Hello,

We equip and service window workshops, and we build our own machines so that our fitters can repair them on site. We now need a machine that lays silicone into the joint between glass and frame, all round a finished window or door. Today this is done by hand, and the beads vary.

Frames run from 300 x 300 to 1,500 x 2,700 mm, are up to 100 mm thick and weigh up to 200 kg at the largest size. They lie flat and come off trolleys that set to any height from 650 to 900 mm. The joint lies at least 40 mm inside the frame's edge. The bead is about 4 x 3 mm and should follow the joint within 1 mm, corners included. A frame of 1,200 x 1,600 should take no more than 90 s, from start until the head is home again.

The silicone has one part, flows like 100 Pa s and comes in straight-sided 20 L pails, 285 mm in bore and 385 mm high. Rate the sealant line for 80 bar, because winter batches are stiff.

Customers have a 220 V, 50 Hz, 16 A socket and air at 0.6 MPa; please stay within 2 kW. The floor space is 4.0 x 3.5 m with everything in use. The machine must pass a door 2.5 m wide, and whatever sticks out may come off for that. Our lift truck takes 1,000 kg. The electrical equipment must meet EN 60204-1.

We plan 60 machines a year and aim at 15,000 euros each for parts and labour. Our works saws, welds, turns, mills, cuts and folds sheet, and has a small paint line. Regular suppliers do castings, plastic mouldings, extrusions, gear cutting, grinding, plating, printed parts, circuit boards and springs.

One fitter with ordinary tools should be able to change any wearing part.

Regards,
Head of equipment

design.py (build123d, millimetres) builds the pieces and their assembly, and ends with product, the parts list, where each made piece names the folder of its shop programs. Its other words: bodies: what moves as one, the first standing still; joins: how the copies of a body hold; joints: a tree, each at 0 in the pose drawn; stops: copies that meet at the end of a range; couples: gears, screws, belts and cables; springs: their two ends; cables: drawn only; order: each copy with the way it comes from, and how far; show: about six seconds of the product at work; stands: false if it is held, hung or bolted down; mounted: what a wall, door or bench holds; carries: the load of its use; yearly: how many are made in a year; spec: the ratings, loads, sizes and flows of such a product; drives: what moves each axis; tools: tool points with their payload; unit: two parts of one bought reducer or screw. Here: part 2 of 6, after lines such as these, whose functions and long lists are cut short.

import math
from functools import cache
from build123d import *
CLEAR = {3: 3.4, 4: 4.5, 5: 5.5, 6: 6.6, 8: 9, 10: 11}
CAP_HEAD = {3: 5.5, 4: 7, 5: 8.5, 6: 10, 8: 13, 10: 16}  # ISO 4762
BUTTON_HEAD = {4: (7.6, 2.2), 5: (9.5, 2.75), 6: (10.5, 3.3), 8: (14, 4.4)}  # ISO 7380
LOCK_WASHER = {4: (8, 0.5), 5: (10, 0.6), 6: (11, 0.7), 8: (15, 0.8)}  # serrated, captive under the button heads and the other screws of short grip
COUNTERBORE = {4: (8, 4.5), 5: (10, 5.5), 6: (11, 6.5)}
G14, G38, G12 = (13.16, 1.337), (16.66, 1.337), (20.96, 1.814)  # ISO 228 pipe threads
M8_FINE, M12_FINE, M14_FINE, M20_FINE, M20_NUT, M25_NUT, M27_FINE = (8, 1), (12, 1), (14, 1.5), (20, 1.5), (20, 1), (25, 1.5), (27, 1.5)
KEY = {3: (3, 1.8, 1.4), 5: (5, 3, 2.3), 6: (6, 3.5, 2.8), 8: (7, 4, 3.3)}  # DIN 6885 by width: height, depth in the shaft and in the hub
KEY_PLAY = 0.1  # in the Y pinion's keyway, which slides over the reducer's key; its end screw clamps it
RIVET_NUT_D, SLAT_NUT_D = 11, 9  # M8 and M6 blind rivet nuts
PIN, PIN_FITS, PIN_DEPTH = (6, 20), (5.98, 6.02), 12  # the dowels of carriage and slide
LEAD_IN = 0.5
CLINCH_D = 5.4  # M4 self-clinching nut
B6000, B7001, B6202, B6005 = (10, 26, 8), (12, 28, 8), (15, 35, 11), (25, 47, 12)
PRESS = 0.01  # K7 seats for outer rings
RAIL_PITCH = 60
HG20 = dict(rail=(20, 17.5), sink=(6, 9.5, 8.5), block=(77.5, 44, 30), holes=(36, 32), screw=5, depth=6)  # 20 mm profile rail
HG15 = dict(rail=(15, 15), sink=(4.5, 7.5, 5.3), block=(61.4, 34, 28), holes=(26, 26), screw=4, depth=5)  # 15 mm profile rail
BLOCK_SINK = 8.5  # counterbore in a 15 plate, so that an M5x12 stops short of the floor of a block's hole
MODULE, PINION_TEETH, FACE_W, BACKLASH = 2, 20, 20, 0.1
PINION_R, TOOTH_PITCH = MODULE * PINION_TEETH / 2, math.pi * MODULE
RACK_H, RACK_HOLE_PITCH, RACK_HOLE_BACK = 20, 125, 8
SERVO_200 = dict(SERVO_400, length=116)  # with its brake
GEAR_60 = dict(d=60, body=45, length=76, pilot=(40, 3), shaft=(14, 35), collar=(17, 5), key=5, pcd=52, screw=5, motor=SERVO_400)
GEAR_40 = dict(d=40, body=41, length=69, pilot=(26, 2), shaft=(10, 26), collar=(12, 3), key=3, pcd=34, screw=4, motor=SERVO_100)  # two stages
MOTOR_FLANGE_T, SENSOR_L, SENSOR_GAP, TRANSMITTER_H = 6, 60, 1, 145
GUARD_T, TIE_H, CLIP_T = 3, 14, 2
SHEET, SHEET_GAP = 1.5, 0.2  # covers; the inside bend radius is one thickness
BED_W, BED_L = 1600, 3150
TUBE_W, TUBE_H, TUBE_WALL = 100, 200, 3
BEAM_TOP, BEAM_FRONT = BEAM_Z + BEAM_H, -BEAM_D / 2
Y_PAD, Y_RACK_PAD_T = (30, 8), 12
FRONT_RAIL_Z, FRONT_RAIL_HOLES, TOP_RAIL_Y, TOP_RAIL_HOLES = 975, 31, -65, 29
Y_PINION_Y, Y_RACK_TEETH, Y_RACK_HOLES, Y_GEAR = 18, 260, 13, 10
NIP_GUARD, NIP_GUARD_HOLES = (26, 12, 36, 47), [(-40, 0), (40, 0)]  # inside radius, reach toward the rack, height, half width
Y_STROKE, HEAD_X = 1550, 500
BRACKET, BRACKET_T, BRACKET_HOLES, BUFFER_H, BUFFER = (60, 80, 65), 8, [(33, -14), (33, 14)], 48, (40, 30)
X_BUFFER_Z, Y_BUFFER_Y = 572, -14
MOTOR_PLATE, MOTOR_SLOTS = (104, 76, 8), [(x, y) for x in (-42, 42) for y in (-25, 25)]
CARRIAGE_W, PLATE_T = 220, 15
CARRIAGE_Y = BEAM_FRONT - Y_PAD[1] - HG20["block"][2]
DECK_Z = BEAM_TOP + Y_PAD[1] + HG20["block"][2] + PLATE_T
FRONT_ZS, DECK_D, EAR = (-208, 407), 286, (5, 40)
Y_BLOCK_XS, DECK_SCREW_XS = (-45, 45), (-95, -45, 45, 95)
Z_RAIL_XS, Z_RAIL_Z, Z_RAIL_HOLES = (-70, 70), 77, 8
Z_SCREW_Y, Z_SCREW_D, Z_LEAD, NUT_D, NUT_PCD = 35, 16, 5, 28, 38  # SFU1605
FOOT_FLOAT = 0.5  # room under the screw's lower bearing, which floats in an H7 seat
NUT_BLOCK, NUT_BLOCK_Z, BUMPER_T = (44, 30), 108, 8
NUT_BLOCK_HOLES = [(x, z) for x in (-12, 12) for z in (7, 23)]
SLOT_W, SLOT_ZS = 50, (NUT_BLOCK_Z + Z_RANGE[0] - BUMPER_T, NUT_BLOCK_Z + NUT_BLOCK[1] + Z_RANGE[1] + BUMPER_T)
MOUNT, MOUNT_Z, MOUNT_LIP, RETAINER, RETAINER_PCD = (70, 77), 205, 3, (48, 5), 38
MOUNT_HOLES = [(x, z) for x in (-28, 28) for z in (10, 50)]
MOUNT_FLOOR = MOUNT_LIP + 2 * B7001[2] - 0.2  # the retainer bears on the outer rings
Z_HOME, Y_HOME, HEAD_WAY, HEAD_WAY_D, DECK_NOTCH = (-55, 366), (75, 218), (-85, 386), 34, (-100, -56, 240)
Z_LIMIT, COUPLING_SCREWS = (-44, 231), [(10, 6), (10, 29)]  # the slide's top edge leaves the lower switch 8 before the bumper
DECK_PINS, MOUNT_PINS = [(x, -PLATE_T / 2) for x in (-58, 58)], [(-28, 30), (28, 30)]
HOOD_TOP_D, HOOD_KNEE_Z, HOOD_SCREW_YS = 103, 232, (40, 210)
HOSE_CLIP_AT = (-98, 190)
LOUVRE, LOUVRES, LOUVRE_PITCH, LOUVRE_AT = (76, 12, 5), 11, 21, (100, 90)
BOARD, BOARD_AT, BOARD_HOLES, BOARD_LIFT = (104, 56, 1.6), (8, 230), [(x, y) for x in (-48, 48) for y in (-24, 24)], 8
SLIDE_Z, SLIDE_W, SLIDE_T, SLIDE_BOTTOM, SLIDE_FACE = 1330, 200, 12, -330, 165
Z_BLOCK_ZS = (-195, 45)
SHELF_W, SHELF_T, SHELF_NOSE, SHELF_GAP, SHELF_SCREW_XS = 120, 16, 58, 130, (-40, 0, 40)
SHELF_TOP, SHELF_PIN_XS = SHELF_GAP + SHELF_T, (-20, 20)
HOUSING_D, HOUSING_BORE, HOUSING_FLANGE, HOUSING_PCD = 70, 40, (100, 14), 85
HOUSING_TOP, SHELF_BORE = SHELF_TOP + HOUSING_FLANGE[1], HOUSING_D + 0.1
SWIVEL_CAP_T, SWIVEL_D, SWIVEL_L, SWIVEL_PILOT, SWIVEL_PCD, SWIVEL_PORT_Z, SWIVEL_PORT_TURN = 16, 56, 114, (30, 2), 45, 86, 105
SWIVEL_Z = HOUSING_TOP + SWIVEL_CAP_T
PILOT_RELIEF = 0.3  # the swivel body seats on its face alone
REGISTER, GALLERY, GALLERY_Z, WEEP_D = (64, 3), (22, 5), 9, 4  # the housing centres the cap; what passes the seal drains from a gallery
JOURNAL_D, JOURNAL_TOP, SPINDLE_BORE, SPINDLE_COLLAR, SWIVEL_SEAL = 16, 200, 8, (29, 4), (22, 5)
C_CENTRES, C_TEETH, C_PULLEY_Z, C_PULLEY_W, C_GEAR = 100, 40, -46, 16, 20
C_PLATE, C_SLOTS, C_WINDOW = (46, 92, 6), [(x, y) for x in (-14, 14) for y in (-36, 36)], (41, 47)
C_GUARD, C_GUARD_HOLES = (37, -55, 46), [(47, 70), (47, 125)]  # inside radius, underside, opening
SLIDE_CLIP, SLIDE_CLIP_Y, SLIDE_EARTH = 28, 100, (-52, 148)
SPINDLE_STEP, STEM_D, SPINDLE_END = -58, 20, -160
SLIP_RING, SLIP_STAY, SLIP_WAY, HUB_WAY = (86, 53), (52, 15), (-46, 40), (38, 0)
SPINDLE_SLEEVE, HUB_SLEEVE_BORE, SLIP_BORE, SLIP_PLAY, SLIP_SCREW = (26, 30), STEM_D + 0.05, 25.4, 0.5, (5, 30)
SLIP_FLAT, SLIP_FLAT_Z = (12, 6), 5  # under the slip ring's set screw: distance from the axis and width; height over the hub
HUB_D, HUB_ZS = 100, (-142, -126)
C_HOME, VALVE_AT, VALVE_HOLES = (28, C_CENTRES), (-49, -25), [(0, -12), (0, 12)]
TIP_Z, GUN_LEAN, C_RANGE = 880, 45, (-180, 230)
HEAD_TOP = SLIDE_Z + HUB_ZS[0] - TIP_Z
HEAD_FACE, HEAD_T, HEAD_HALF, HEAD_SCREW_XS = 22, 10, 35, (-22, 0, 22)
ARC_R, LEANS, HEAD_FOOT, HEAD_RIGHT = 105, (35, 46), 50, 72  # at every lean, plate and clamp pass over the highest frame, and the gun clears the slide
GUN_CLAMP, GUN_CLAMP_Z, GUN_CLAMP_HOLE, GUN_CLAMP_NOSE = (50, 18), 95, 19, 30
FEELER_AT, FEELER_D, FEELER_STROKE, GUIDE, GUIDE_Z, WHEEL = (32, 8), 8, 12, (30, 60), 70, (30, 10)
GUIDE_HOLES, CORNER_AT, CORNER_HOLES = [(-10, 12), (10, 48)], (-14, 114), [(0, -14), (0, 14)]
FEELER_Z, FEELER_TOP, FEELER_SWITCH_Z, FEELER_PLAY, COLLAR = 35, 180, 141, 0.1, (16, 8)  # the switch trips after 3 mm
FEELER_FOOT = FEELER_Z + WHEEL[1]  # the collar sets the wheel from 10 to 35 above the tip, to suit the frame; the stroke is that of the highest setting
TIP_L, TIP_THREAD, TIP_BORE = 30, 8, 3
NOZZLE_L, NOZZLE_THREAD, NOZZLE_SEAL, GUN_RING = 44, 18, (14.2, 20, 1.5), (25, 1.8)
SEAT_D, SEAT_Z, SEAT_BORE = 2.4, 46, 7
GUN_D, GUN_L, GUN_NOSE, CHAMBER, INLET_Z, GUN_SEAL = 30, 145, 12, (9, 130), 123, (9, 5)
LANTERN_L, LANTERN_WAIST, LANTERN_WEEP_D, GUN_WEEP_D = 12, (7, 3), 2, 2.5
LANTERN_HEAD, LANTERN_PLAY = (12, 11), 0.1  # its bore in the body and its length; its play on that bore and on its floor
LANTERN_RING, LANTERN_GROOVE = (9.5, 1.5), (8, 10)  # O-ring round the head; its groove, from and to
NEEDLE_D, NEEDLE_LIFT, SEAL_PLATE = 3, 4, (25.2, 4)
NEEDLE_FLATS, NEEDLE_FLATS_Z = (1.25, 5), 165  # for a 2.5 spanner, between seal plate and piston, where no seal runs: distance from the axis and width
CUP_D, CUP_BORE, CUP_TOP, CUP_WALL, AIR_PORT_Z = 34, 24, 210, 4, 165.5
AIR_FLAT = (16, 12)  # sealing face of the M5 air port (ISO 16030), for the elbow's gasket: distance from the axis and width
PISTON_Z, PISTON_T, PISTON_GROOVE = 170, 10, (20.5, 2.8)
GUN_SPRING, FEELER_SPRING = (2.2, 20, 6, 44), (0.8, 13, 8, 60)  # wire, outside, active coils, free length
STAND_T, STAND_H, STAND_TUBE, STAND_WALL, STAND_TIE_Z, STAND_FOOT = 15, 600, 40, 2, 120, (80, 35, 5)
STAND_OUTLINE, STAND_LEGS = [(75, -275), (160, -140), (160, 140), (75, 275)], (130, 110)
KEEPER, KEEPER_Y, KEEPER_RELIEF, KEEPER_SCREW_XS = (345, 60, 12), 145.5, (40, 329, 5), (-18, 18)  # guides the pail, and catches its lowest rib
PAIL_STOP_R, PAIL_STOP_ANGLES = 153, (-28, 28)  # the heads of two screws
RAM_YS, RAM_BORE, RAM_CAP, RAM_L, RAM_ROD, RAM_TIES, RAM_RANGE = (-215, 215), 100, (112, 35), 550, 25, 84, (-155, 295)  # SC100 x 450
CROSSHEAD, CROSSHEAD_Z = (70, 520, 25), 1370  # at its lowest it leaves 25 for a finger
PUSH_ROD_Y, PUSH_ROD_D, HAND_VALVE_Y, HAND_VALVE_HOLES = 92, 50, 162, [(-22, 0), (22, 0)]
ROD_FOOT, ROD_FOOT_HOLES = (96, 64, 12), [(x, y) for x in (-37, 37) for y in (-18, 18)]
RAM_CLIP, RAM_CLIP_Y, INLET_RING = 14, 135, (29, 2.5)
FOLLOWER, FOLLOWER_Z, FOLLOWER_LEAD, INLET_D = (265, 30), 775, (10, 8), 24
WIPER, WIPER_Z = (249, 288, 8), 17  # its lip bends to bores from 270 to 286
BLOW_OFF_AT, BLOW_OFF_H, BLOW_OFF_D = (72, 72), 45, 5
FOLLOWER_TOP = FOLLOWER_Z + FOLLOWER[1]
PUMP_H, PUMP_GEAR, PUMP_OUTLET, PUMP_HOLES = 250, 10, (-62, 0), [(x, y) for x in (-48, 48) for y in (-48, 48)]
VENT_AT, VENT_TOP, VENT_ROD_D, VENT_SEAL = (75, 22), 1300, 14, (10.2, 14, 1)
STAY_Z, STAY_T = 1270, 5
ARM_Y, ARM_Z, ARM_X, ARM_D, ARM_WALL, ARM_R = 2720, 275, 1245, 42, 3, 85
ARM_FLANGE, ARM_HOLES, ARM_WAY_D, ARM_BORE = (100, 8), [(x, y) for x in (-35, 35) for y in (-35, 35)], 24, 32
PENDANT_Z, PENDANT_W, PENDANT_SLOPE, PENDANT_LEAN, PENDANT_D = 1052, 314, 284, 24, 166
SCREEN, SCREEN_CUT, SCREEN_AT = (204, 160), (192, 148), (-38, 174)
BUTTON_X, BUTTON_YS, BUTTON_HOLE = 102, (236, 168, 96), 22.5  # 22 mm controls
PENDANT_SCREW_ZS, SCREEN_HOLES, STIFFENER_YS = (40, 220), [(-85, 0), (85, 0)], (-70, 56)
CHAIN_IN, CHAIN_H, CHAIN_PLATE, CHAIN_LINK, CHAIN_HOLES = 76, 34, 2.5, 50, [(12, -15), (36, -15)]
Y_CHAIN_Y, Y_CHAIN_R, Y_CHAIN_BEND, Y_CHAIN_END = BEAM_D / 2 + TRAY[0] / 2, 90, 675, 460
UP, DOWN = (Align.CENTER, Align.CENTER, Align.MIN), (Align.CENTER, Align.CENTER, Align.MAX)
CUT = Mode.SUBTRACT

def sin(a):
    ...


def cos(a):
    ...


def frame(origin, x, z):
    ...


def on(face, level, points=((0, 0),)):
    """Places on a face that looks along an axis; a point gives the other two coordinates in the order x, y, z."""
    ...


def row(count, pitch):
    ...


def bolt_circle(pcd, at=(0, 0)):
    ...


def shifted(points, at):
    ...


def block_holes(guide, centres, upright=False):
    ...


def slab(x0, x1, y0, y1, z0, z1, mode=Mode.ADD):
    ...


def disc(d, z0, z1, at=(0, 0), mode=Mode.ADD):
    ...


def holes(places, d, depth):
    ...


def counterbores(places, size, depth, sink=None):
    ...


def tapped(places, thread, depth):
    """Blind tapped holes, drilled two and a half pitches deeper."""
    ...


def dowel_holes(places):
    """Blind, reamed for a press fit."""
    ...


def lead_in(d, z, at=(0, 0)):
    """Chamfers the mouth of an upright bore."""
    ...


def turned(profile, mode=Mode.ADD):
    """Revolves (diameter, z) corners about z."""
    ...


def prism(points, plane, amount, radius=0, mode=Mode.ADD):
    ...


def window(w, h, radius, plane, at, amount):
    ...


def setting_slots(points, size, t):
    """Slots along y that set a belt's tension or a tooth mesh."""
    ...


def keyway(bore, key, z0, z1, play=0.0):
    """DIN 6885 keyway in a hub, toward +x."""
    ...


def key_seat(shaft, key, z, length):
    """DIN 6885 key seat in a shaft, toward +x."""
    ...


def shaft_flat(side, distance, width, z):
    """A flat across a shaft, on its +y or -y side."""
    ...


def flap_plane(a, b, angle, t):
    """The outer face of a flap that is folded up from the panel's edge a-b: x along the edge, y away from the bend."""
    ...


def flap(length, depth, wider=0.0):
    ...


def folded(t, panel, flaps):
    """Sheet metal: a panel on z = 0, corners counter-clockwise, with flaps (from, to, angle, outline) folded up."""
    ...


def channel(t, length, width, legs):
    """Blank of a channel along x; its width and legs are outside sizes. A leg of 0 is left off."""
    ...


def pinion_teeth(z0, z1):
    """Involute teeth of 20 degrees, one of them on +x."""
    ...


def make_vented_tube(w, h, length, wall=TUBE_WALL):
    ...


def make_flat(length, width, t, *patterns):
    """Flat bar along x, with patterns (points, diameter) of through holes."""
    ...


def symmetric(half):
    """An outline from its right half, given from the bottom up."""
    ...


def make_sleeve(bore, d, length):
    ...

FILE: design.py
# ================================================================ carriage
Y_GEAR_AT = (0, Y_PINION_Y - CARRIAGE_Y)
Y_PINION_Z = BEAM_TOP + Y_RACK_PAD_T + 1 - DECK_Z - MOTOR_PLATE[2]  # from the reducer's face
FRONT_BLOCK_POINTS = block_holes(HG20, [(x, FRONT_RAIL_Z - DECK_Z) for x in Y_BLOCK_XS])
TOP_BLOCK_POINTS = block_holes(HG20, [(x, TOP_RAIL_Y - CARRIAGE_Y) for x in Y_BLOCK_XS])
DECK_POINTS = [(x, -PLATE_T / 2) for x in DECK_SCREW_XS]
Z_RAIL_POINTS = [(x, Z_RAIL_Z + z) for x in Z_RAIL_XS for z in row(Z_RAIL_HOLES, RAIL_PITCH)]
Y_CHAIN_POINTS = shifted(CHAIN_HOLES, (Y_CHAIN_END - HEAD_X, Y_CHAIN_Y - CARRIAGE_Y))
HOOD_POINTS = [(y, -PLATE_T / 2) for y in HOOD_SCREW_YS]
EAR_Y = Y_BUFFER_Y - CARRIAGE_Y


def make_y_pinion():
    bore, floor, top = GEAR_60["shaft"][0], -GEAR_60["shaft"][1] - 1, -GEAR_60["collar"][1]
    with BuildPart() as p:
        pinion_teeth(Y_PINION_Z, Y_PINION_Z + FACE_W)
        disc(28, Y_PINION_Z + FACE_W, top)
        disc(bore + 0.02, Y_PINION_Z, top, mode=CUT)
        disc(22, Y_PINION_Z, floor, mode=CUT)
        keyway(bore, GEAR_60["key"], Y_PINION_Z, top, KEY_PLAY)
    return p.part


def make_pinion_guard():
    r, reach, h, w = NIP_GUARD
    outer = r + GUARD_T
    with BuildPart() as p:
        disc(2 * outer, -h, 0)
        prism([(-w, reach), (-w, -10), (-outer / 2, -outer), (outer / 2, -outer), (w, -10), (w, reach)], Plane.XY, -GUARD_T)
        disc(2 * r, -h, 0, mode=CUT)
        slab(-w, w, reach, outer, -h, 0, CUT)
        holes(on("+Z", 0, NIP_GUARD_HOLES), CLEAR[4], GUARD_T)
    return p.part


def make_front_plate():
    with BuildPart() as p:
        slab(-CARRIAGE_W / 2, CARRIAGE_W / 2, -PLATE_T, 0, *FRONT_ZS)
        window(SLOT_W, SLOT_ZS[1] - SLOT_ZS[0], 7, Plane.XZ, (0, sum(SLOT_ZS) / 2), PLATE_T)
        counterbores(on("-Y", -PLATE_T, FRONT_BLOCK_POINTS), 5, PLATE_T, BLOCK_SINK)
        counterbores(on("-Y", -PLATE_T, shifted(MOUNT_HOLES, (0, MOUNT_Z))), 5, PLATE_T)
        counterbores(on("-Y", -PLATE_T, DECK_POINTS), 6, PLATE_T)
        holes(on("-Y", -PLATE_T, Z_RAIL_POINTS), 4, PLATE_T)
        holes(on("-Y", -PLATE_T, DECK_PINS + shifted(MOUNT_PINS, (0, MOUNT_Z))), PIN_FITS[1], PLATE_T)
        holes(on("-Y", -PLATE_T, [Z_HOME, Z_LIMIT]), M8_FINE[0], PLATE_T)
        holes(on("-Y", -PLATE_T, [HEAD_WAY]), HEAD_WAY_D, PLATE_T)
    return p.part


def make_deck():
    w, (ear, ear_l), (x0, x1, notch_y) = CARRIAGE_W / 2, EAR, DECK_NOTCH
    right = [(w, 0), (w, EAR_Y - ear_l / 2), (w + ear, EAR_Y - ear_l / 2 + 3 * ear), (w + ear, EAR_Y + ear_l / 2 - 3 * ear), (w, EAR_Y + ear_l / 2), (w, DECK_D)]
    with BuildPart() as p:
        prism(symmetric(right), Plane.XY, -PLATE_T)
        window(x1 - x0, 2 * (DECK_D - notch_y), 7, Plane.XY, ((x0 + x1) / 2, DECK_D), -PLATE_T)
        holes(on("+Z", 0, [(0, Z_SCREW_Y)]), B6000[1], B6000[2] + FOOT_FLOAT)
        lead_in(B6000[1], 0, (0, Z_SCREW_Y))
        holes(on("+Z", 0, [(0, Z_SCREW_Y)]), 22, PLATE_T)
        holes(on("+Z", 0, [Y_GEAR_AT]), 66, PLATE_T)
        counterbores(on("+Z", 0, TOP_BLOCK_POINTS), 5, PLATE_T, BLOCK_SINK)
        holes(on("+Z", 0, shifted(NIP_GUARD_HOLES, Y_GEAR_AT)), 4, PLATE_T)
        holes(on("+Z", 0, shifted(MOTOR_SLOTS, Y_GEAR_AT)), 6, PLATE_T)
        holes(on("+Z", 0, Y_CHAIN_POINTS), CLEAR[6], PLATE_T)
        holes(on("+Z", 0, [Y_HOME]), M8_FINE[0], PLATE_T)
        tapped(on("+Z", 0, shifted(BOARD_HOLES, BOARD_AT)), 3, 8)
        tapped(on("-Y", 0, DECK_POINTS), 6, 14)
        dowel_holes(on("-Y", 0, DECK_PINS))
        for face, s in (("+X", 1), ("-X", -1)):
            tapped(on(face, s * w, HOOD_POINTS), 4, 10)
    return p.part


def make_nut_block():
    (w, h), nose = NUT_BLOCK, -Z_SCREW_Y - PLATE_T - HG15["block"][2]
    with BuildPart() as p:
        slab(-w / 2, w / 2, nose, 25, 0, h)
        holes(on("+Z", h), NUT_D + 0.1, h)
        tapped(on("+Z", h, bolt_circle(NUT_PCD)), 5, 12)
        tapped(on("-Y", nose, NUT_BLOCK_HOLES), 5, 12)
    return p.part


def make_motor_mount():
    w, h = MOUNT
    with BuildPart() as p:
        Box(w, w, h, align=UP)
        holes(on("+Z", h), SERVO_200["pilot"][0] + 0.04, h - MOUNT_FLOOR)
        holes(on("+Z", h), B7001[1], h - MOUNT_LIP)
        holes(on("+Z", h), 24, h)
        lead_in(B7001[1], MOUNT_FLOOR)
        holes(on("+Y", w / 2, shifted(COUPLING_SCREWS, (0, COUPLING_Z - MOUNT_Z))), 14, w / 2)  # a key reaches each clamp screw of the coupling
        tapped(on("+Z", h, bolt_circle(SERVO_200["pcd"])), 5, 12)
        holes(on("+Z", MOUNT_FLOOR, bolt_circle(RETAINER_PCD)), 4, MOUNT_FLOOR)
        tapped(on("-Y", -w / 2, MOUNT_HOLES), 5, 12)
        dowel_holes(on("-Y", -w / 2, MOUNT_PINS))
    return p.part


def make_retainer():
    with BuildPart() as p:
        disc(RETAINER[0], 0, RETAINER[1])
        holes(on("+Z", RETAINER[1]), 24, RETAINER[1])
        holes(on("+Z", RETAINER[1], bolt_circle(RETAINER_PCD)), CLEAR[4], RETAINER[1])
    return p.part


HOOD_OUTLINE = [(0, -PLATE_T), (DECK_D + SHEET, -PLATE_T), (DECK_D + SHEET, HOOD_KNEE_Z), (HOOD_TOP_D, FRONT_ZS[1] + SHEET), (0, FRONT_ZS[1] + SHEET)]
HOOD_RUN = Vector(*HOOD_OUTLINE[3]) - Vector(*HOOD_OUTLINE[2])
HOOD_BEND = math.degrees(math.atan2(-HOOD_RUN.X, HOOD_RUN.Y))
HOOD_NOTCH = (EAR[1] + 4, PLATE_T + 1)
LOUVRE_POINTS = [(LOUVRE_AT[0], LOUVRE_AT[1] + k * LOUVRE_PITCH) for k in range(LOUVRES)]


def hood_blank():
    lower, upper = (2 * SHEET * math.tan(math.radians(a / 2)) for a in (HOOD_BEND, 90 - HOOD_BEND))
    w, end = CARRIAGE_W / 2, HOOD_RUN.length - upper
    panel = [(-w, lower), (w, lower), (w, end), (-w, end)]
    return SHEET, panel, [(panel[0], panel[1], HOOD_BEND, flap(2 * w, HOOD_KNEE_Z + PLATE_T - lower)), (panel[2], panel[3], 90 - HOOD_BEND, flap(2 * w, HOOD_TOP_D - upper))]


HOOD_BACK = Plane((0, *HOOD_OUTLINE[2]), x_dir=(1, 0, 0), z_dir=(0, -HOOD_RUN.Y, HOOD_RUN.X)).location
HOSE_CLIP = frame((HOSE_CLIP_AT[0], DECK_D + SHEET, HOSE_CLIP_AT[1]), "-X", "+Y")


def make_hood_back():
    with BuildPart() as p:
        folded(*hood_blank())
        holes([HOOD_BACK.inverse() * HOSE_CLIP], CLEAR[5], SHEET)
    return p.part


def louvre_hood(z):
    """The room under a louvre that opens toward -y."""
    l, w, h = LOUVRE
    foot = [Vector(-l / 2, -w / 2, z), Vector(l / 2, -w / 2, z), Vector(l / 2, w / 2, z), Vector(-l / 2, w / 2, z)]
    ridge = [Vector(-l / 2 + h, -w / 2, z + h), Vector(l / 2 - h, -w / 2, z + h)]
    sides = [foot, [foot[0], foot[1], ridge[1], ridge[0]], [foot[1], foot[2], ridge[1]], [foot[2], foot[3], ridge[0], ridge[1]], [foot[3], foot[0], ridge[0]]]
    return Solid(Shell([Face(Wire.make_polygon(s)) for s in sides])).fix()


def make_hood_side(side):
    with BuildPart() as p:
        prism(HOOD_OUTLINE, Plane.XY, SHEET)
        window(*HOOD_NOTCH, 0, Plane.XY, (EAR_Y, HOOD_NOTCH[1] / 2 - PLATE_T), SHEET)
        holes(on("+Z", SHEET, HOOD_POINTS), CLEAR[4], SHEET)
        with Locations(*LOUVRE_POINTS):
            add(louvre_hood(SHEET))
            add(louvre_hood(0), mode=CUT)
        if side < 0:
            mirror(about=Plane.YZ, mode=Mode.REPLACE)
    return p.part


def make_head_board():
    return make_flat(*BOARD, (BOARD_HOLES, 3.2))


# ================================================================ slide and spindle
Z_BLOCK_POINTS = block_holes(HG15, [(x, z) for x in Z_RAIL_XS for z in Z_BLOCK_ZS], upright=True)
NUT_BLOCK_POINTS = shifted(NUT_BLOCK_HOLES, (0, DECK_Z + NUT_BLOCK_Z - SLIDE_Z))
SHELF_POINTS, SHELF_PINS = ([(x, z) for z in (-SHELF_T / 2, SHELF_TOP - SHELF_T / 2) for x in xs] for xs in (SHELF_SCREW_XS, SHELF_PIN_XS))
PULLEY_KEY, HUB_KEY = (8, 18, -31), (6, 14, sum(HUB_ZS) / 2)  # width, length, height


def make_slide_plate():
    with BuildPart() as p:
        slab(-SLIDE_W / 2, SLIDE_W / 2, 0, SLIDE_T, SLIDE_BOTTOM, SHELF_TOP)
        counterbores(on("-Y", 0, Z_BLOCK_POINTS), 4, SLIDE_T)
        counterbores(on("-Y", 0, NUT_BLOCK_POINTS), 5, SLIDE_T)
        counterbores(on("+Y", SLIDE_T, SHELF_POINTS), 6, SLIDE_T)
        holes(on("+Y", SLIDE_T, SHELF_PINS), PIN_FITS[1], SLIDE_T)
    return p.part


def shelf_blank():
    slab(-SHELF_W / 2, SHELF_W / 2, -SHELF_NOSE, SLIDE_FACE, -SHELF_T, 0)
    holes(on("+Z", 0), SHELF_BORE, SHELF_T)
    lead_in(SHELF_BORE, 0)
    tapped(on("+Y", SLIDE_FACE, [(x, -SHELF_T / 2) for x in SHELF_SCREW_XS]), 6, 17)
    dowel_holes(on("+Y", SLIDE_FACE, [(x, -SHELF_T / 2) for x in SHELF_PIN_XS]))


def make_upper_shelf():
    with BuildPart() as p:
        shelf_blank()
        window(76, 52, 7, Plane.XY, (-10, C_CENTRES), -SHELF_T)
        holes(on("+Z", 0, bolt_circle(HOUSING_PCD)), 6, SHELF_T)
    return p.part


def make_lower_shelf():
    with BuildPart() as p:
        shelf_blank()
        window(*C_WINDOW, 7, Plane.XY, (0, C_CENTRES), -SHELF_T)
        holes(on("+Z", 0, [*shifted(C_SLOTS, (0, C_CENTRES)), SLIDE_EARTH]), 5, SHELF_T)
        holes(on("+Z", 0, symmetric(C_GUARD_HOLES)), 4, SHELF_T)
        tapped(on("-X", -SHELF_W / 2, [(SLIDE_CLIP_Y, -SHELF_T / 2)]), 5, 11)
        holes(on("+Z", 0, [SLIP_STAY]), 6, SHELF_T)
        holes(on("+Z", 0, shifted(VALVE_HOLES, VALVE_AT)), CLEAR[4], SHELF_T)
        holes(on("+Z", 0, [C_HOME]), M8_FINE[0], SHELF_T)
        holes(on("+Z", 0, [SLIP_WAY]), 14, SHELF_T)  # air and signals to the slip ring
    return p.part


def make_c_motor_plate():
    w, h, t = C_PLATE
    with BuildPart() as p:
        Box(w, h, t, align=UP)
        fillet(p.edges().filter_by(Axis.Z), 4)
        holes(on("+Z", t), GEAR_40["pilot"][0] + 0.04, t)
        holes(on("+Z", t, bolt_circle(GEAR_40["pcd"])), CLEAR[4], t)
        setting_slots(C_SLOTS, 5, t)
    return p.part


def make_belt_guard(side):
    """One half; the slide plate closes its back."""
    (r, low, opening), top, (x, near), (_, far) = C_GUARD, -SHELF_T, *C_GUARD_HOLES
    with BuildPart() as p:
        slab(r, x + 7, near - 9, far + 9, top - GUARD_T, top)
        for radius, z, mode in ((r + GUARD_T, low, Mode.ADD), (r, low + GUARD_T, CUT)):
            disc(2 * radius, z, top, mode=mode)
            slab(0, radius, 0, SLIDE_FACE - 0.5, z, top, mode)
        disc(opening, low, top, mode=CUT)
        split(bisect_by=Plane.YZ.offset(0.25))
        holes(on("+Z", top, C_GUARD_HOLES), CLEAR[4], GUARD_T)
        if side < 0:
            mirror(about=Plane.YZ, mode=Mode.REPLACE)
    return p.part


def make_spindle_housing():
    (flange_d, flange_t), seat, width, low, top = HOUSING_FLANGE, B6005[1] - PRESS, B6005[2], -SHELF_T, HOUSING_TOP
    register, rim = REGISTER[0] - 0.1, top + REGISTER[1]
    with BuildPart() as p:
        turned([(seat + 1, low), (HOUSING_D - 2, low), (HOUSING_D, low + 1), (HOUSING_D, SHELF_TOP), (flange_d, SHELF_TOP), (flange_d, top), (register, top), (register, rim - LEAD_IN), (register - 1, rim), (seat + 1, rim),
                (seat, rim - LEAD_IN), (seat, top - width), (HOUSING_BORE, top - width), (HOUSING_BORE, low + width), (seat, low + width), (seat, low + LEAD_IN)])
        holes(on("+Z", top, bolt_circle(HOUSING_PCD)), CLEAR[6], flange_t)
    return p.part


def make_spindle():
    d, (collar_d, collar_t) = B6005[0], SPINDLE_COLLAR
    with BuildPart() as p:
        turned([(SPINDLE_BORE, SPINDLE_END), (STEM_D - 1.4, SPINDLE_END), (STEM_D, SPINDLE_END + 0.7), (STEM_D, SPINDLE_STEP), (d - 2, SPINDLE_STEP), (d, SPINDLE_STEP + 1), (d, HOUSING_TOP),
                (collar_d, HOUSING_TOP), (collar_d, HOUSING_TOP + collar_t), (JOURNAL_D, HOUSING_TOP + collar_t), (JOURNAL_D, JOURNAL_TOP - 2), (JOURNAL_D - 1.4, JOURNAL_TOP), (SPINDLE_BORE, JOURNAL_TOP)])
        tapped(on("-Z", SPINDLE_END), G14, 11)
        for shaft, (key, length, z) in ((d, PULLEY_KEY), (STEM_D, HUB_KEY)):
            key_seat(shaft, key, z, length)
    return p.part


def make_spindle_sleeve():
    return make_ring(*SPINDLE_SLEEVE, HOUSING_TOP + SHELF_T - 2 * B6005[2])


def make_hub_sleeve():
    """Carries the slip ring, and takes the lock nut's load from the hub to the spindle's step."""
    with BuildPart() as p:
        add(make_sleeve(HUB_SLEEVE_BORE, SLIP_BORE - 0.05, SPINDLE_STEP - HUB_ZS[1]))
        shaft_flat(-1, *SLIP_FLAT, SLIP_FLAT_Z)
    return p.part


CAP_RECESS, CAP_BORE, CAP_FLOOR = SPINDLE_COLLAR[1] + 0.5, JOURNAL_D + 0.2, SWIVEL_CAP_T - SWIVEL_PILOT[1] - PILOT_RELIEF
CAP_WEEP = on("+X", HOUSING_FLANGE[0] / 2, [(0, GALLERY_Z)])[0]


def make_swivel_cap():
    """Its close bore backs the seal."""
    d, t, pilot_d, low, high = HOUSING_FLANGE[0], SWIVEL_CAP_T, SWIVEL_PILOT[0], GALLERY_Z - GALLERY[1] / 2, GALLERY_Z + GALLERY[1] / 2
    with BuildPart() as p:
        turned([(REGISTER[0], 0), (d, 0), (d, t - 1), (d - 2, t), (pilot_d + 0.03, t), (pilot_d + 0.03, CAP_FLOOR), (CAP_BORE, CAP_FLOOR), (CAP_BORE, high), (GALLERY[0], high), (GALLERY[0], low), (CAP_BORE, low),
                (CAP_BORE, CAP_RECESS), (REGISTER[0], CAP_RECESS)])
        holes(on("+Z", t, bolt_circle(HOUSING_PCD)), CLEAR[6], t)
        counterbores(on("-Z", CAP_RECESS, bolt_circle(SWIVEL_PCD)), 5, t)
        holes([CAP_WEEP], WEEP_D, (d - GALLERY[0]) / 2 + 1)
    return p.part


SWIVEL_PORT = Rot(0, 0, SWIVEL_PORT_TURN) * on("+X", SWIVEL_D / 2, [(0, SWIVEL_PORT_Z)])[0]


def make_swivel_body():
    (pilot_d, pilot_t), (seal_d, seal_t), floor = SWIVEL_PILOT, SWIVEL_SEAL, JOURNAL_TOP + 2 - SWIVEL_Z
    with BuildPart() as p:
        turned([(seal_d, -pilot_t), (pilot_d - 1, -pilot_t), (pilot_d, 0.5 - pilot_t), (pilot_d, 0), (SWIVEL_D, 0), (SWIVEL_D, SWIVEL_L - 5), (SWIVEL_D - 10, SWIVEL_L), (SPINDLE_BORE, SWIVEL_L),
                (SPINDLE_BORE, floor), (JOURNAL_D + 1, floor), (JOURNAL_D + 1, seal_t - pilot_t), (seal_d, seal_t - pilot_t)])
        tapped(on("+Z", SWIVEL_L), G14, 12)
        tapped([SWIVEL_PORT], G38, 12)
        holes([SWIVEL_PORT], SPINDLE_BORE - 1, SWIVEL_D / 2)
        tapped(on("-Z", 0, bolt_circle(SWIVEL_PCD)), 5, 12)
    return p.part


# ================================================================ head
HUB_POINTS = [(x, HEAD_FACE + HEAD_T / 2) for x in HEAD_SCREW_XS]
GUN = Rot(0, -GUN_LEAN, 0)
GUN_CLAMP_POINTS = [(s * GUN_CLAMP_HOLE, math.sqrt(ARC_R**2 - GUN_CLAMP_HOLE**2)) for s in (-1, 1)]
GUIDE_POINTS = shifted(GUIDE_HOLES, (FEELER_AT[0], GUIDE_Z))
PINCH_AT = (7 - GUN_CLAMP_NOSE, GUN_CLAMP_Z + GUN_CLAMP[1] / 2)


def make_hub():
    t = HUB_ZS[1] - HUB_ZS[0]
    with BuildPart() as p:
        turned([(STEM_D + 0.03, 0), (HUB_D - 2, 0), (HUB_D, 1), (HUB_D, t - 1), (HUB_D - 2, t), (STEM_D + 0.03, t)])
        keyway(STEM_D, HUB_KEY[0], 0, t)
        counterbores(on("+Z", t, HUB_POINTS), 5, t)
        holes(on("+Z", t, [HUB_WAY]), 10, t)  # sensor leads
    return p.part


def make_head_plate():
    right, w, spread = HEAD_RIGHT, HEAD_HALF, math.degrees(math.asin(GUN_CLAMP_HOLE / ARC_R))
    outline = [(w, HEAD_TOP), (-w, HEAD_TOP), (-w, 130), (-75, 110), (-108, 70), (-102, HEAD_FOOT), (-55, HEAD_FOOT), (-25, GUIDE_Z - 5), (right, GUIDE_Z - 5), (right, 170), (w, 205)]
    swing = CenterArc((0, 0), ARC_R, 90 + LEANS[0] - spread, LEANS[1] - LEANS[0] + 2 * spread)
    with BuildPart() as p:
        prism(outline, Plane.XZ.offset(-HEAD_FACE), -HEAD_T, 8)
        with BuildSketch(Plane.XZ.offset(-HEAD_FACE)):
            SlotArc(swing, CLEAR[5])  # swings the gun about its tip
        extrude(amount=HEAD_T, dir=(0, 1, 0), mode=CUT)
        holes(on("-Y", HEAD_FACE, GUIDE_POINTS + shifted(CORNER_HOLES, CORNER_AT)), 4, HEAD_T)
        holes(on("-Y", HEAD_FACE, [(FEELER_AT[0], FEELER_SWITCH_Z)]), M8_FINE[0], HEAD_T)
        tapped(on("+Z", HEAD_TOP, HUB_POINTS), 5, 12)
    return p.part


def make_gun_clamp():
    w, h = GUN_CLAMP
    with BuildPart() as p:
        slab(-w / 2, w / 2, -GUN_CLAMP_NOSE, HEAD_FACE, GUN_CLAMP_Z, GUN_CLAMP_Z + h)
        disc(GUN_D + 0.04, GUN_CLAMP_Z, GUN_CLAMP_Z + h, mode=CUT)
        slab(-1, 1, -GUN_CLAMP_NOSE, 0, GUN_CLAMP_Z, GUN_CLAMP_Z + h, CUT)
        holes(on("+X", w / 2, [PINCH_AT]), CLEAR[5], w / 2)
        holes(on("-X", -w / 2, [PINCH_AT]), 5, w / 2)
        tapped(on("+Y", HEAD_FACE, GUN_CLAMP_POINTS), 5, 11)
    return p.part


SEAT_TOP_Z, NOZZLE_SHOULDER = NOZZLE_L + NOZZLE_THREAD, NOZZLE_L - NOZZLE_SEAL[2]
GUN_TOP, RING_ZS = GUN_L + GUN_NOSE, (GUN_L + 1.5, GUN_L + 4)
GUN_INLET, AIR_PORT = on("+X", GUN_D / 2, [(0, INLET_Z)])[0], on("-Y", -AIR_FLAT[0], [(0, AIR_PORT_Z)])[0]
SPRING_Z, SPRING_TOP = PISTON_Z + PISTON_T, CUP_TOP - CUP_WALL
LANTERN_Z = GUN_TOP - GUN_SEAL[1] - LANTERN_L
SEAL_FLOOR, WEEP_Z = LANTERN_Z - GUN_SEAL[1], 2.5  # the weep hole's height on the lantern
LANTERN_TOP = GUN_TOP - LANTERN_Z
LANTERN_NECK = LANTERN_TOP - LANTERN_HEAD[1]
GUN_WEEP, LANTERN_WEEP = on("-X", -GUN_D / 2, [(0, LANTERN_Z + WEEP_Z)])[0], on("-X", -GUN_SEAL[0] / 2, [(0, WEEP_Z)])[0]
TIP_FLATS, SEAT_FLATS, TIP_RELIEF, SEAT_RELIEF = (10, 20), (17, TIP_L), (6.4, 2), (11.6, 3)  # across and from what height; diameter and width


def spanner_flats(across, z0, z1):
    for s in (-1, 1):
        slab(-across, across, s * across / 2, s * across, z0, z1, CUT)

def make_nozzle():
    """The tip that is changed for another bead, or when it has cured; the seat stays shut meanwhile."""
    m, (relief, width), top = M8_FINE[0], TIP_RELIEF, TIP_L + TIP_THREAD
    with BuildPart() as p:
        turned([(TIP_BORE, 0), (5, 0), (9, TIP_FLATS[1]), (12, TIP_FLATS[1] + 3), (12, TIP_L), (relief, TIP_L), (relief, TIP_L + width), (m, TIP_L + width), (m, top - 0.7), (m - 1.4, top), (TIP_BORE, top)])
        spanner_flats(*TIP_FLATS, TIP_L)
    return p.part


def make_seat():
    m, z, (relief, width), top = M14_FINE[0], NOZZLE_SHOULDER, SEAT_RELIEF, SEAT_TOP_Z
    with BuildPart() as p:
        turned([(SEAT_D, TIP_L), (13, TIP_L), (20, TIP_L + 4), (20, z), (relief, z), (relief, z + width), (m, z + width), (m, top - 1), (m - 2, top), (SEAT_BORE, top),
                (SEAT_BORE, SEAT_Z + 0.3 * (SEAT_BORE - SEAT_D)), (SEAT_D, SEAT_Z)])
        tapped(on("-Z", TIP_L), M8_FINE, TIP_THREAD + 1)
        spanner_flats(*SEAT_FLATS, z)
    return p.part


def make_gun_body():
    m, seal_d, (chamber_d, chamber_end) = M27_FINE[0], GUN_SEAL[0], CHAMBER
    head_d, head_floor = LANTERN_HEAD[0], LANTERN_Z + LANTERN_NECK - LANTERN_PLAY
    with BuildPart() as p:
        turned([(chamber_d, NOZZLE_L), (22, NOZZLE_L), (GUN_D, NOZZLE_L + 12), (GUN_D, GUN_L), (m, GUN_L), (m, RING_ZS[0]), (GUN_RING[0], RING_ZS[0]), (GUN_RING[0], RING_ZS[1]), (m, RING_ZS[1]),
                (m, GUN_TOP - 1), (m - 2, GUN_TOP), (head_d + 1, GUN_TOP), (head_d, GUN_TOP - 1), (head_d, head_floor), (seal_d, head_floor),
                (seal_d, SEAL_FLOOR), (NEEDLE_D + 0.1, SEAL_FLOOR), (NEEDLE_D + 0.1, chamber_end + 1.8), (chamber_d, chamber_end)])
        tapped(on("-Z", NOZZLE_L), M14_FINE, NOZZLE_THREAD + 3)
        tapped([GUN_INLET], G14, 9)
        holes([GUN_WEEP], GUN_WEEP_D, GUN_D / 2)
    return p.part


def make_lantern():
    """Backs the sealant's seal and bears on the seal plate with its rim, inside which lies the air's seal. What passes either seal leaves by the weep hole."""
    d, head_d, bore, (waist, width) = GUN_SEAL[0] - LANTERN_PLAY, LANTERN_HEAD[0] - LANTERN_PLAY, NEEDLE_D + 0.1, LANTERN_WAIST
    low, high, root, (groove_low, groove_high) = WEEP_Z - width / 2, WEEP_Z + width / 2, LANTERN_RING[0], LANTERN_GROOVE
    with BuildPart() as p:
        turned([(bore, 0), (d, 0), (d, low), (waist, low), (waist, high), (d, high), (d, LANTERN_NECK), (head_d, LANTERN_NECK),
                (head_d, groove_low), (root, groove_low), (root, groove_high), (head_d, groove_high), (head_d, LANTERN_TOP), (GUN_SEAL[0], LANTERN_TOP), (GUN_SEAL[0], LANTERN_L), (bore, LANTERN_L)])
        holes([LANTERN_WEEP], LANTERN_WEEP_D, GUN_SEAL[0] / 2)
    return p.part


def make_seal_plate():
    return make_sleeve(NEEDLE_D + 0.1, *SEAL_PLATE)


def make_gun_cylinder():
    m, step, mouth = M27_FINE[0], GUN_TOP + SEAL_PLATE[1], GUN_RING[0] + 2.8
    with BuildPart() as p:
        turned([(m, RING_ZS[1]), (mouth, RING_ZS[1]), (mouth, GUN_L + 0.8), (mouth + 0.6, GUN_L + 0.5), (CUP_D, GUN_L + 0.5), (CUP_D, CUP_TOP - 2), (CUP_D - 4, CUP_TOP), (3, CUP_TOP), (3, SPRING_TOP), (CUP_BORE, SPRING_TOP), (CUP_BORE, step + 0.5), (CUP_BORE + 0.3, step),
                (m + 0.4, step), (m + 0.4, step - 3), (m, step - 3)])
        shaft_flat(-1, *AIR_FLAT, AIR_PORT_Z)
        holes([AIR_PORT], 5, CUP_D / 2)
    return p.part


NEEDLE_TIP = SEAT_Z - (SEAT_D - 1) / 2


def make_needle():
    with BuildPart() as p:
        turned([(0, NEEDLE_TIP), (1, NEEDLE_TIP), (NEEDLE_D, NEEDLE_TIP + (NEEDLE_D - 1) / 2), (NEEDLE_D, SPRING_Z - 0.5), (NEEDLE_D - 1, SPRING_Z), (0, SPRING_Z)])
        for side in (-1, 1):
            shaft_flat(side, *NEEDLE_FLATS, NEEDLE_FLATS_Z)
    return p.part


def make_piston():
    d, (root, width), middle, top = CUP_BORE - 0.1, PISTON_GROOVE, PISTON_Z + PISTON_T / 2, SPRING_TOP - NEEDLE_LIFT
    with BuildPart() as p:
        turned([(0, PISTON_Z), (d - 1, PISTON_Z), (d, PISTON_Z + 0.5), (d, middle - width / 2), (root, middle - width / 2), (root, middle + width / 2), (d, middle + width / 2), (d, SPRING_Z), (14, SPRING_Z),
                (14, top - 0.5), (13, top), (0, top)])
        tapped(on("-Z", PISTON_Z), NEEDLE_D, PISTON_T + 2)
    return p.part


def make_coil(spring, length):
    wire, outside = spring[:2]
    with BuildPart() as p:
        disc(outside, 0, length)
        disc(outside - 2 * wire, 0, length, mode=CUT)
    return p.part


def make_gun_spring():
    return make_coil(GUN_SPRING, SPRING_TOP - SPRING_Z)


def make_feeler_spring():
    return make_coil(FEELER_SPRING, GUIDE_Z - FEELER_FOOT)


def make_feeler_guide():
    (w, h), back = GUIDE, HEAD_FACE - FEELER_AT[1]
    with BuildPart() as p:
        slab(-w / 2, w / 2, -10, back, 0, h)
        holes(on("+Z", h), FEELER_D + FEELER_PLAY, h)
        holes(on("-Y", -10, GUIDE_HOLES), CLEAR[4], back + 10)
    return p.part


def make_feeler_rod():
    d = FEELER_D
    with BuildPart() as p:
        turned([(0, FEELER_FOOT), (d, FEELER_FOOT), (d, FEELER_TOP - 0.5), (d - 1, FEELER_TOP), (0, FEELER_TOP)])
        tapped(on("-Z", FEELER_FOOT), 4, 10)
    return p.part


def make_feeler_wheel():
    (d, t), bore, stop = WHEEL, FEELER_D + FEELER_PLAY, GUIDE_Z - FEELER_STROKE - FEELER_Z
    with BuildPart() as p:
        turned([(COUNTERBORE[4][0], 0), (d - 6, 0), (d, 3), (d, t - 1), (d - 2, t), (11.1, t), (11.1, stop), (bore, stop), (bore, t), (CLEAR[4], t), (CLEAR[4], COUNTERBORE[4][1]), COUNTERBORE[4]])
    return p.part


# ================================================================ pail unit
RAM_POINTS = [(i * RAM_TIES / 2, y + j * RAM_TIES / 2) for y in RAM_YS for i in (-1, 1) for j in (-1, 1)]
ROD_FOOT_POINTS, VENT_L = shifted(ROD_FOOT_HOLES, (0, PUSH_ROD_Y)), VENT_TOP - FOLLOWER_TOP - VENT_SEAL[2]
KEEPER_POINTS = [(x, s * (KEEPER_Y + KEEPER[2] / 2)) for s in (-1, 1) for x in KEEPER_SCREW_XS]
PAIL_STOPS = [(PAIL_STOP_R * cos(a), PAIL_STOP_R * sin(a)) for a in PAIL_STOP_ANGLES]


def make_stand_tube(length):
    return make_vented_tube(STAND_TUBE, STAND_TUBE, length, STAND_WALL)


def make_stand_leg():
    return make_stand_tube(STAND_H - STAND_FOOT[2])


def make_stand_tie(way):
    return make_stand_tube(2 * STAND_LEGS[way] - STAND_TUBE)


def make_stand_foot():
    reach, w, t = STAND_FOOT
    with BuildPart() as p:
        prism([(-w, -w), (reach, -w), (reach, w), (-w, w)], Plane.XY, t, 5)
        holes(on("+Z", t, [(reach - 20, 0)]), CLEAR[10], t)  # floor anchor
    return p.part


def make_stand_plate():
    with BuildPart() as p:
        prism(symmetric(STAND_OUTLINE), Plane.XY, STAND_T, 20)
        holes(on("+Z", STAND_T, RAM_POINTS), CLEAR[10], STAND_T)
        holes(on("+Z", STAND_T, KEEPER_POINTS), CLEAR[6], STAND_T)
        holes(on("+Z", STAND_T, PAIL_STOPS), 10, STAND_T)
    return p.part


def make_keeper():
    """Stands on x = 0 and shows its top face to the pail."""
    (length, w, t), (low, high, depth) = KEEPER, KEEPER_RELIEF
    with BuildPart() as p:
        slab(0, length, -w / 2, w / 2, 0, t)
        slab(low, high, -w / 2, w / 2, t - depth, t, CUT)
        tapped(on("-X", 0, [(y, t / 2) for y in KEEPER_SCREW_XS]), 6, 13)
    return p.part


def make_crosshead():
    w, length, t = CROSSHEAD
    with BuildPart() as p:
        with BuildSketch():
            SlotOverall(length, w, rotation=90)
        extrude(amount=t)
        holes(on("+Z", t, [(0, y) for y in RAM_YS]), 21, t)
        tapped(on("-X", -w / 2, [(RAM_CLIP_Y, t / 2)]), 5, 11)
        holes(on("+Z", t, shifted(HAND_VALVE_HOLES, (0, HAND_VALVE_Y))), 5, t)
    return p.part


def make_push_rod():
    return make_ring(0, PUSH_ROD_D, CROSSHEAD_Z - FOLLOWER_TOP - ROD_FOOT[2])


def make_rod_foot():
    w, depth, t = ROD_FOOT
    with BuildPart() as p:
        Box(w, depth, t, align=UP)
        fillet(p.edges().filter_by(Axis.Z), 10)
        holes(on("+Z", t, ROD_FOOT_HOLES), CLEAR[8], t)
    return p.part


def make_vent_stay():
    """Steadies the vent rod, and reaches round the pump's motor."""
    (x, y), w, arm = VENT_AT, PUSH_ROD_D / 2 + 7, VENT_ROD_D
    with BuildPart() as p:
        prism([(-w, PUSH_ROD_Y - w), (x - arm, PUSH_ROD_Y - w), (x - arm, y - arm), (x + arm, y - arm), (x + arm, PUSH_ROD_Y), (w, PUSH_ROD_Y + w), (-w, PUSH_ROD_Y + w)], Plane.XY, STAY_T, 10)
        holes(on("+Z", STAY_T, [(0, PUSH_ROD_Y)]), PUSH_ROD_D + 0.4, STAY_T)
        holes(on("+Z", STAY_T, [VENT_AT]), VENT_ROD_D + 1, STAY_T)
    return p.part


def make_follower():
    (d, t), root = FOLLOWER, WIPER[0]
    low, high = WIPER_Z - WIPER[2] / 2, WIPER_Z + WIPER[2] / 2
    seat_d, seat_z = INLET_RING[0] + 2 * INLET_RING[1], t - 0.8 * INLET_RING[1]
    with BuildPart() as p:
        turned([(INLET_D + 8, 0), (d - 2 * FOLLOWER_LEAD[0], 0), (d, FOLLOWER_LEAD[1]), (d, low), (root, low), (root, high), (d, high), (d, t - 1), (d - 2, t), (seat_d, t), (seat_d, seat_z), (INLET_D, seat_z), (INLET_D, 4)])
        tapped(on("+Z", t, PUMP_HOLES + ROD_FOOT_POINTS), 8, 16)
        holes(on("+Z", t, [VENT_AT]), 10, t)
        tapped(on("+Z", t, [BLOW_OFF_AT]), G14, 12)
        holes(on("+Z", t, [BLOW_OFF_AT]), BLOW_OFF_D, t)
    return p.part


def make_vent_rod():
    d, top = VENT_ROD_D, VENT_L
    with BuildPart() as p:
        turned([(0, -20), (8, -20), (10, -19), (10, -3), (7.8, -3), (7.8, 0), (d, 0), (d, top - 12), (7.8, top - 12), (7.8, top - 9), (10, top - 9), (10, top + 3), (8, top + 4), (0, top + 4)])
    return p.part


# ================================================================ pendant: its shell lies face down, y up the slope
ARM_REACH, ARM_RISE = ARM_X - BED_W / 2 - ARM_FLANGE[1], PENDANT_Z - ARM_FLANGE[1] - ARM_Z
PENDANT_FLOOR = flap_plane((-PENDANT_W / 2, 0), (PENDANT_W / 2, 0), 90 + PENDANT_LEAN, SHEET)
PENDANT_BASE = PENDANT_FLOOR.location * Pos(PENDANT_W / 2, PENDANT_D / 2) * Rot(0, 180, 0)  # under the floor, z up, y to the back
PENDANT_H = PENDANT_SLOPE * cos(PENDANT_LEAN) + 4 * SHEET
PENDANT_SCREW_Y = PENDANT_D / 2 - 14


def make_pendant_arm():
    with BuildPart() as p:
        with BuildLine(Plane.XZ) as path:
            FilletPolyline((0, 0), (ARM_REACH, 0), (ARM_REACH, ARM_RISE), radius=ARM_R)
        with BuildSketch(Plane.YZ):
            Circle(ARM_D / 2)
            Circle(ARM_D / 2 - ARM_WALL, mode=CUT)
        sweep(path=path.wire())
    return p.part


def make_arm_flange():
    w, t = ARM_FLANGE
    with BuildPart() as p:
        Box(w, w, t, align=UP)
        fillet(p.edges().filter_by(Axis.Z), 8)
        holes(on("+Z", t, ARM_HOLES), CLEAR[8], t)
        holes(on("+Z", t), ARM_BORE, t)
    return p.part


def pendant_blank():
    w, h, wider = PENDANT_W / 2, PENDANT_SLOPE, SHEET - SHEET_GAP
    panel = [(-w, 0), (w, 0), (w, h), (-w, h)]
    roof = PENDANT_D - h * sin(PENDANT_LEAN)
    back = lambda y, d: (y + d * sin(PENDANT_LEAN), d * cos(PENDANT_LEAN))
    side = [(-wider, 0), (h + wider, 0), back(h + wider, roof), back(-wider, PENDANT_D)]
    return SHEET, panel, [(panel[1], panel[2], 90, side), (panel[3], panel[0], 90, [(h - x, y) for x, y in reversed(side)]),
                          (panel[2], panel[3], 90 - PENDANT_LEAN, flap(2 * w, roof, wider)), (panel[0], panel[1], 90 + PENDANT_LEAN, flap(2 * w, PENDANT_D, wider))]


def pendant_screws(face, level):
    return on(face, level, [(PENDANT_SCREW_Y, z) for z in PENDANT_SCREW_ZS])


def make_pendant_shell():
    # Its corner seams, like those of the drive covers, are welded shut and ground; they are drawn open
    with BuildPart() as p:
        folded(*pendant_blank())
        window(*SCREEN_CUT, 0, Plane.XY, (-SCREEN_AT[0], SCREEN_AT[1]), SHEET)
        holes(on("+Z", SHEET, [(-BUTTON_X, y) for y in BUTTON_YS]), BUTTON_HOLE, SHEET)
        holes([PENDANT_BASE * q for q in on("-Z", 0, ARM_HOLES)], RIVET_NUT_D, SHEET)
        holes([PENDANT_BASE * q for q in on("-Z", 0)], ARM_BORE, SHEET)
        for face, s in (("+X", 1), ("-X", -1)):
            holes([PENDANT_BASE * q for q in pendant_screws(face, s * (PENDANT_W / 2 + 2 * SHEET))], CLEAR[4], SHEET)
    return p.part


def make_stiffener():
    """Spreads the arm's moment over the pendant's floor."""
    with BuildPart() as p:
        slab(1 - PENDANT_W / 2, PENDANT_W / 2 - 1, *STIFFENER_YS, 0, TUBE_WALL)
        holes(on("+Z", TUBE_WALL, ARM_HOLES), RIVET_NUT_D + 0.6, TUBE_WALL)
        holes(on("+Z", TUBE_WALL), ARM_WAY_D, TUBE_WALL)
    return p.part


BACK_L = round(PENDANT_H - 2 * SHEET - 1)
BACK_BLANK = channel(SHEET, BACK_L, PENDANT_W + 2 * SHEET, (24, 24))


def make_pendant_back():
    with BuildPart() as p:
        folded(*BACK_BLANK)
        for face, s in (("+Y", 1), ("-Y", -1)):
            holes(on(face, s * (PENDANT_W / 2 + SHEET), [(z - PENDANT_H / 2, PENDANT_D / 2 - PENDANT_SCREW_Y) for z in PENDANT_SCREW_ZS]), CLINCH_D, SHEET)
    return p.part


# ================================================================ bought parts, to their catalogue sizes
def hexagon(across, z0, z1, mode=Mode.ADD):
    prism([(across / 2 / cos(30) * cos(a), across / 2 / cos(30) * sin(a)) for a in range(0, 360, 60)], Plane.XY.offset(z0), z1 - z0, mode=mode)


def make_screw(d, length):
    with BuildPart() as p:
        disc(CAP_HEAD[d], 0, d)
        disc(d, -length, 0)
        hexagon(0.8 * d, d / 2, d, CUT)
    return p.part


def make_lock_screw(d, length):
    """A cap screw whose captive lock washer bears on z = 0."""
    washer, t = LOCK_WASHER[d]
    with BuildPart() as p:
        with Locations((0, 0, t)):
            add(make_screw(d, length))
        disc(washer, 0, t)  # its teeth are left off
    return p.part


def make_button_screw(d, length):
    """Its captive lock washer bears on z = 0."""
    (head, h), (washer, t) = BUTTON_HEAD[d], LOCK_WASHER[d]
    with BuildPart() as p:
        turned([(0, t - length), (d, t - length), (d, t), (head, t), (head, t + 0.15 * h), (0.8 * head, t + 0.6 * h), (0.45 * head, t + h), (0, t + h)])
        disc(washer, 0, t)  # its teeth are left off
        hexagon(0.6 * d, t + 0.4 * h, t + h, CUT)
    return p.part


def make_set_screw(d, length):
    with BuildPart() as p:
        disc(d, -length, 0)
        hexagon(d / 2, -d / 2, 0, CUT)
    return p.part


def make_nut(d, across, h):
    with BuildPart() as p:
        hexagon(across, 0, h)
        disc(d, 0, h, mode=CUT)
    return p.part


def make_ring(bore, d, h):
    with BuildPart() as p:
        disc(d, 0, h)
        if bore:
            disc(bore, 0, h, mode=CUT)
    return p.part


def make_slotted_nut(bore, d, h):
    with BuildPart() as p:
        add(make_ring(bore, d, h))
        with PolarLocations(d / 2, 4):
            Box(3, 4, h, align=UP, mode=CUT)
    return p.part


def make_rivet_nut(thread, d):
    with BuildPart() as p:
        turned([(thread, 0), (d, 0), (d, -2 * thread), (thread, -2 * thread)])
    return p.part


def make_clinch_nut():
    with BuildPart() as p:
        turned([(4, -0.9), (CLINCH_D, -0.9), (CLINCH_D, 0), (7.9, 0), (7.9, 2), (4, 2)])
    return p.part


def make_pillar():
    with BuildPart() as p:
        hexagon(5.5, 0, BOARD_LIFT)
        disc(3, -6, 0)
        holes(on("+Z", BOARD_LIFT), 3, 6)
    return p.part


def make_key(width, length):
    """Lies in its seat, whose floor is x = 0."""
    with BuildPart() as p:
        with BuildSketch(Plane.YZ):
            SlotOverall(length, width, rotation=90)
        extrude(amount=KEY[width][0])
    return p.part


def make_inner_ring(bearing):
    bore, d, width = bearing
    return make_ring(bore, bore + 0.32 * (d - bore), width)


def make_outer_ring(bearing):
    bore, d, width = bearing
    lip, race = bore + 0.32 * (d - bore) + 0.1, d - 0.3 * (d - bore)
    with BuildPart() as p:
        turned([(lip, 0.3), (race, 0.3), (race, 0), (d, 0), (d, width), (race, width), (race, width - 0.3), (lip, width - 0.3)])
    return p.part


def make_o_ring(bore, cord):
    with BuildPart() as p:
        Torus((bore + cord) / 2, cord / 2)
    return p.part


def make_wiper():
    root, d, t = WIPER
    heel = FOLLOWER[0] + 2
    with BuildPart() as p:
        turned([(root, -t / 2), (heel, -t / 2), (d, -1.5), (d, 1.5), (heel, t / 2), (root, t / 2)])
    return p.part


def make_bumper():
    with BuildPart() as p:
        turned([(0, 0), (12, 0), (10, -BUMPER_T), (0, -BUMPER_T)])
    return p.part


def make_buffer():
    d, length = BUFFER
    with BuildPart() as p:
        turned([(0, 0), (d, 0), (d, length - 8), (d - 10, length), (0, length)])
        holes(on("-Z", 0), 8, 14)
    return p.part


def rail_section(guide, play=0.0):
    w, h = guide["rail"]
    w += 2 * play
    return symmetric([(w / 2, 0), (w / 2, 0.3 * h), (w / 2 - 2, 0.42 * h), (w / 2 - 2, 0.55 * h - play), (w / 2, 0.68 * h - play), (w / 2, h - 2 + play), (w / 2 - 2, h + play)])


def make_rail(guide, count, length):
    (hole, sink, depth), h = guide["sink"], guide["rail"][1]
    with BuildPart() as p:
        prism(rail_section(guide), Plane.YZ.offset(-length / 2), length)
        places = on("+Z", h, [(x, 0) for x in row(count, RAIL_PITCH)])
        holes(places, sink, depth)
        holes(places, hole, h)
    return p.part


def make_block(guide):
    length, w, h = guide["block"]
    with BuildPart() as p:
        slab(-length / 2 + 12, length / 2 - 12, -w / 2, w / 2, 4.5, h)
        slab(-length / 2, length / 2, 1 - w / 2, w / 2 - 1, 4.5, h - 1)  # return caps and wipers
        prism(rail_section(guide, 0.03), Plane.YZ.offset(-length / 2), length, mode=CUT)
        holes(on("+Z", h, block_holes(guide, [(0, 0)])), guide["screw"], guide["depth"])
    return p.part


def make_rack(teeth, count):
    """Along x with its pitch line on y = 0 and a gap on x = 0; the teeth point to -y."""
    lean, length, back = math.tan(math.radians(20)), teeth * TOOTH_PITCH, RACK_H - MODULE
    root, tip = TOOTH_PITCH / 4 - 1.25 * MODULE * lean, TOOTH_PITCH / 4 + MODULE * lean
    flanks = [(x * TOOTH_PITCH - length / 2 + u, v) for x in range(teeth) for u, v in ((root, 1.25 * MODULE), (tip, -MODULE), (TOOTH_PITCH - tip, -MODULE), (TOOTH_PITCH - root, 1.25 * MODULE))]
    outline = [(-length / 2, 1.25 * MODULE), *flanks, (length / 2, 1.25 * MODULE), (length / 2, back), (-length / 2, back)]
    with BuildPart() as p:
        centres = [(x, back - RACK_HOLE_BACK, 0) for x in row(count, RACK_HOLE_PITCH)]
        extrude(Face(Wire.make_polygon(outline), [Wire.make_circle(CLEAR[6] / 2, Plane(c)) for c in centres]), FACE_W, dir=(0, 0, 1), clean=False)
        holes(on("+Z", FACE_W, [c[:2] for c in centres]), *COUNTERBORE[6])
    return p.part


def motor_plugs(motor):
    """Mouths of the power and the encoder plug; both look toward the flange."""
    return [(x, motor["size"] / 2 + 7, motor["length"] - 38) for x in row(2, motor["size"] / 4 + 2)]


def make_stator(motor):
    """The flange's face is z = 0, the shaft points down."""
    a, length, (pilot_d, pilot_t), screw = motor["size"] / 2, motor["length"], motor["pilot"], motor["screw"]
    corner = motor["pcd"] / 2 * cos(45) - CAP_HEAD[screw] / 2 - 0.5
    with BuildPart() as p:
        slab(-a, a, -a, a, 0, MOTOR_FLANGE_T)
        slab(-a, a, -corner, corner, 0, length)
        slab(-corner, corner, -a, a, 0, length)
        disc(pilot_d, -pilot_t, 0)
        for x, y, z in motor_plugs(motor):
            slab(x - a / 4, x + a / 4, a - 1, y + 6, z, z + 24)
        holes(on("+Z", MOTOR_FLANGE_T, bolt_circle(motor["pcd"])), CLEAR[screw], MOTOR_FLANGE_T)
        disc(1.1 * a, 10, length - 24, mode=CUT)
        disc(motor["shaft"][0] + 0.1, -pilot_t, length - 6, mode=CUT)
    return p.part


def make_rotor(motor):
    with BuildPart() as p:
        disc(motor["shaft"][0], -motor["shaft"][1], motor["length"] - 7)
        disc(0.55 * motor["size"] - 1, 10.1, motor["length"] - 24.1)
    return p.part


def gear_inside(gear):
    """Heights at which the sun and the input's clamp hub begin, and that hub's diameter."""
    hub = gear["length"] - gear["motor"]["shaft"][1] - 4
    return round(0.75 * hub), hub, gear["motor"]["shaft"][0] + 10
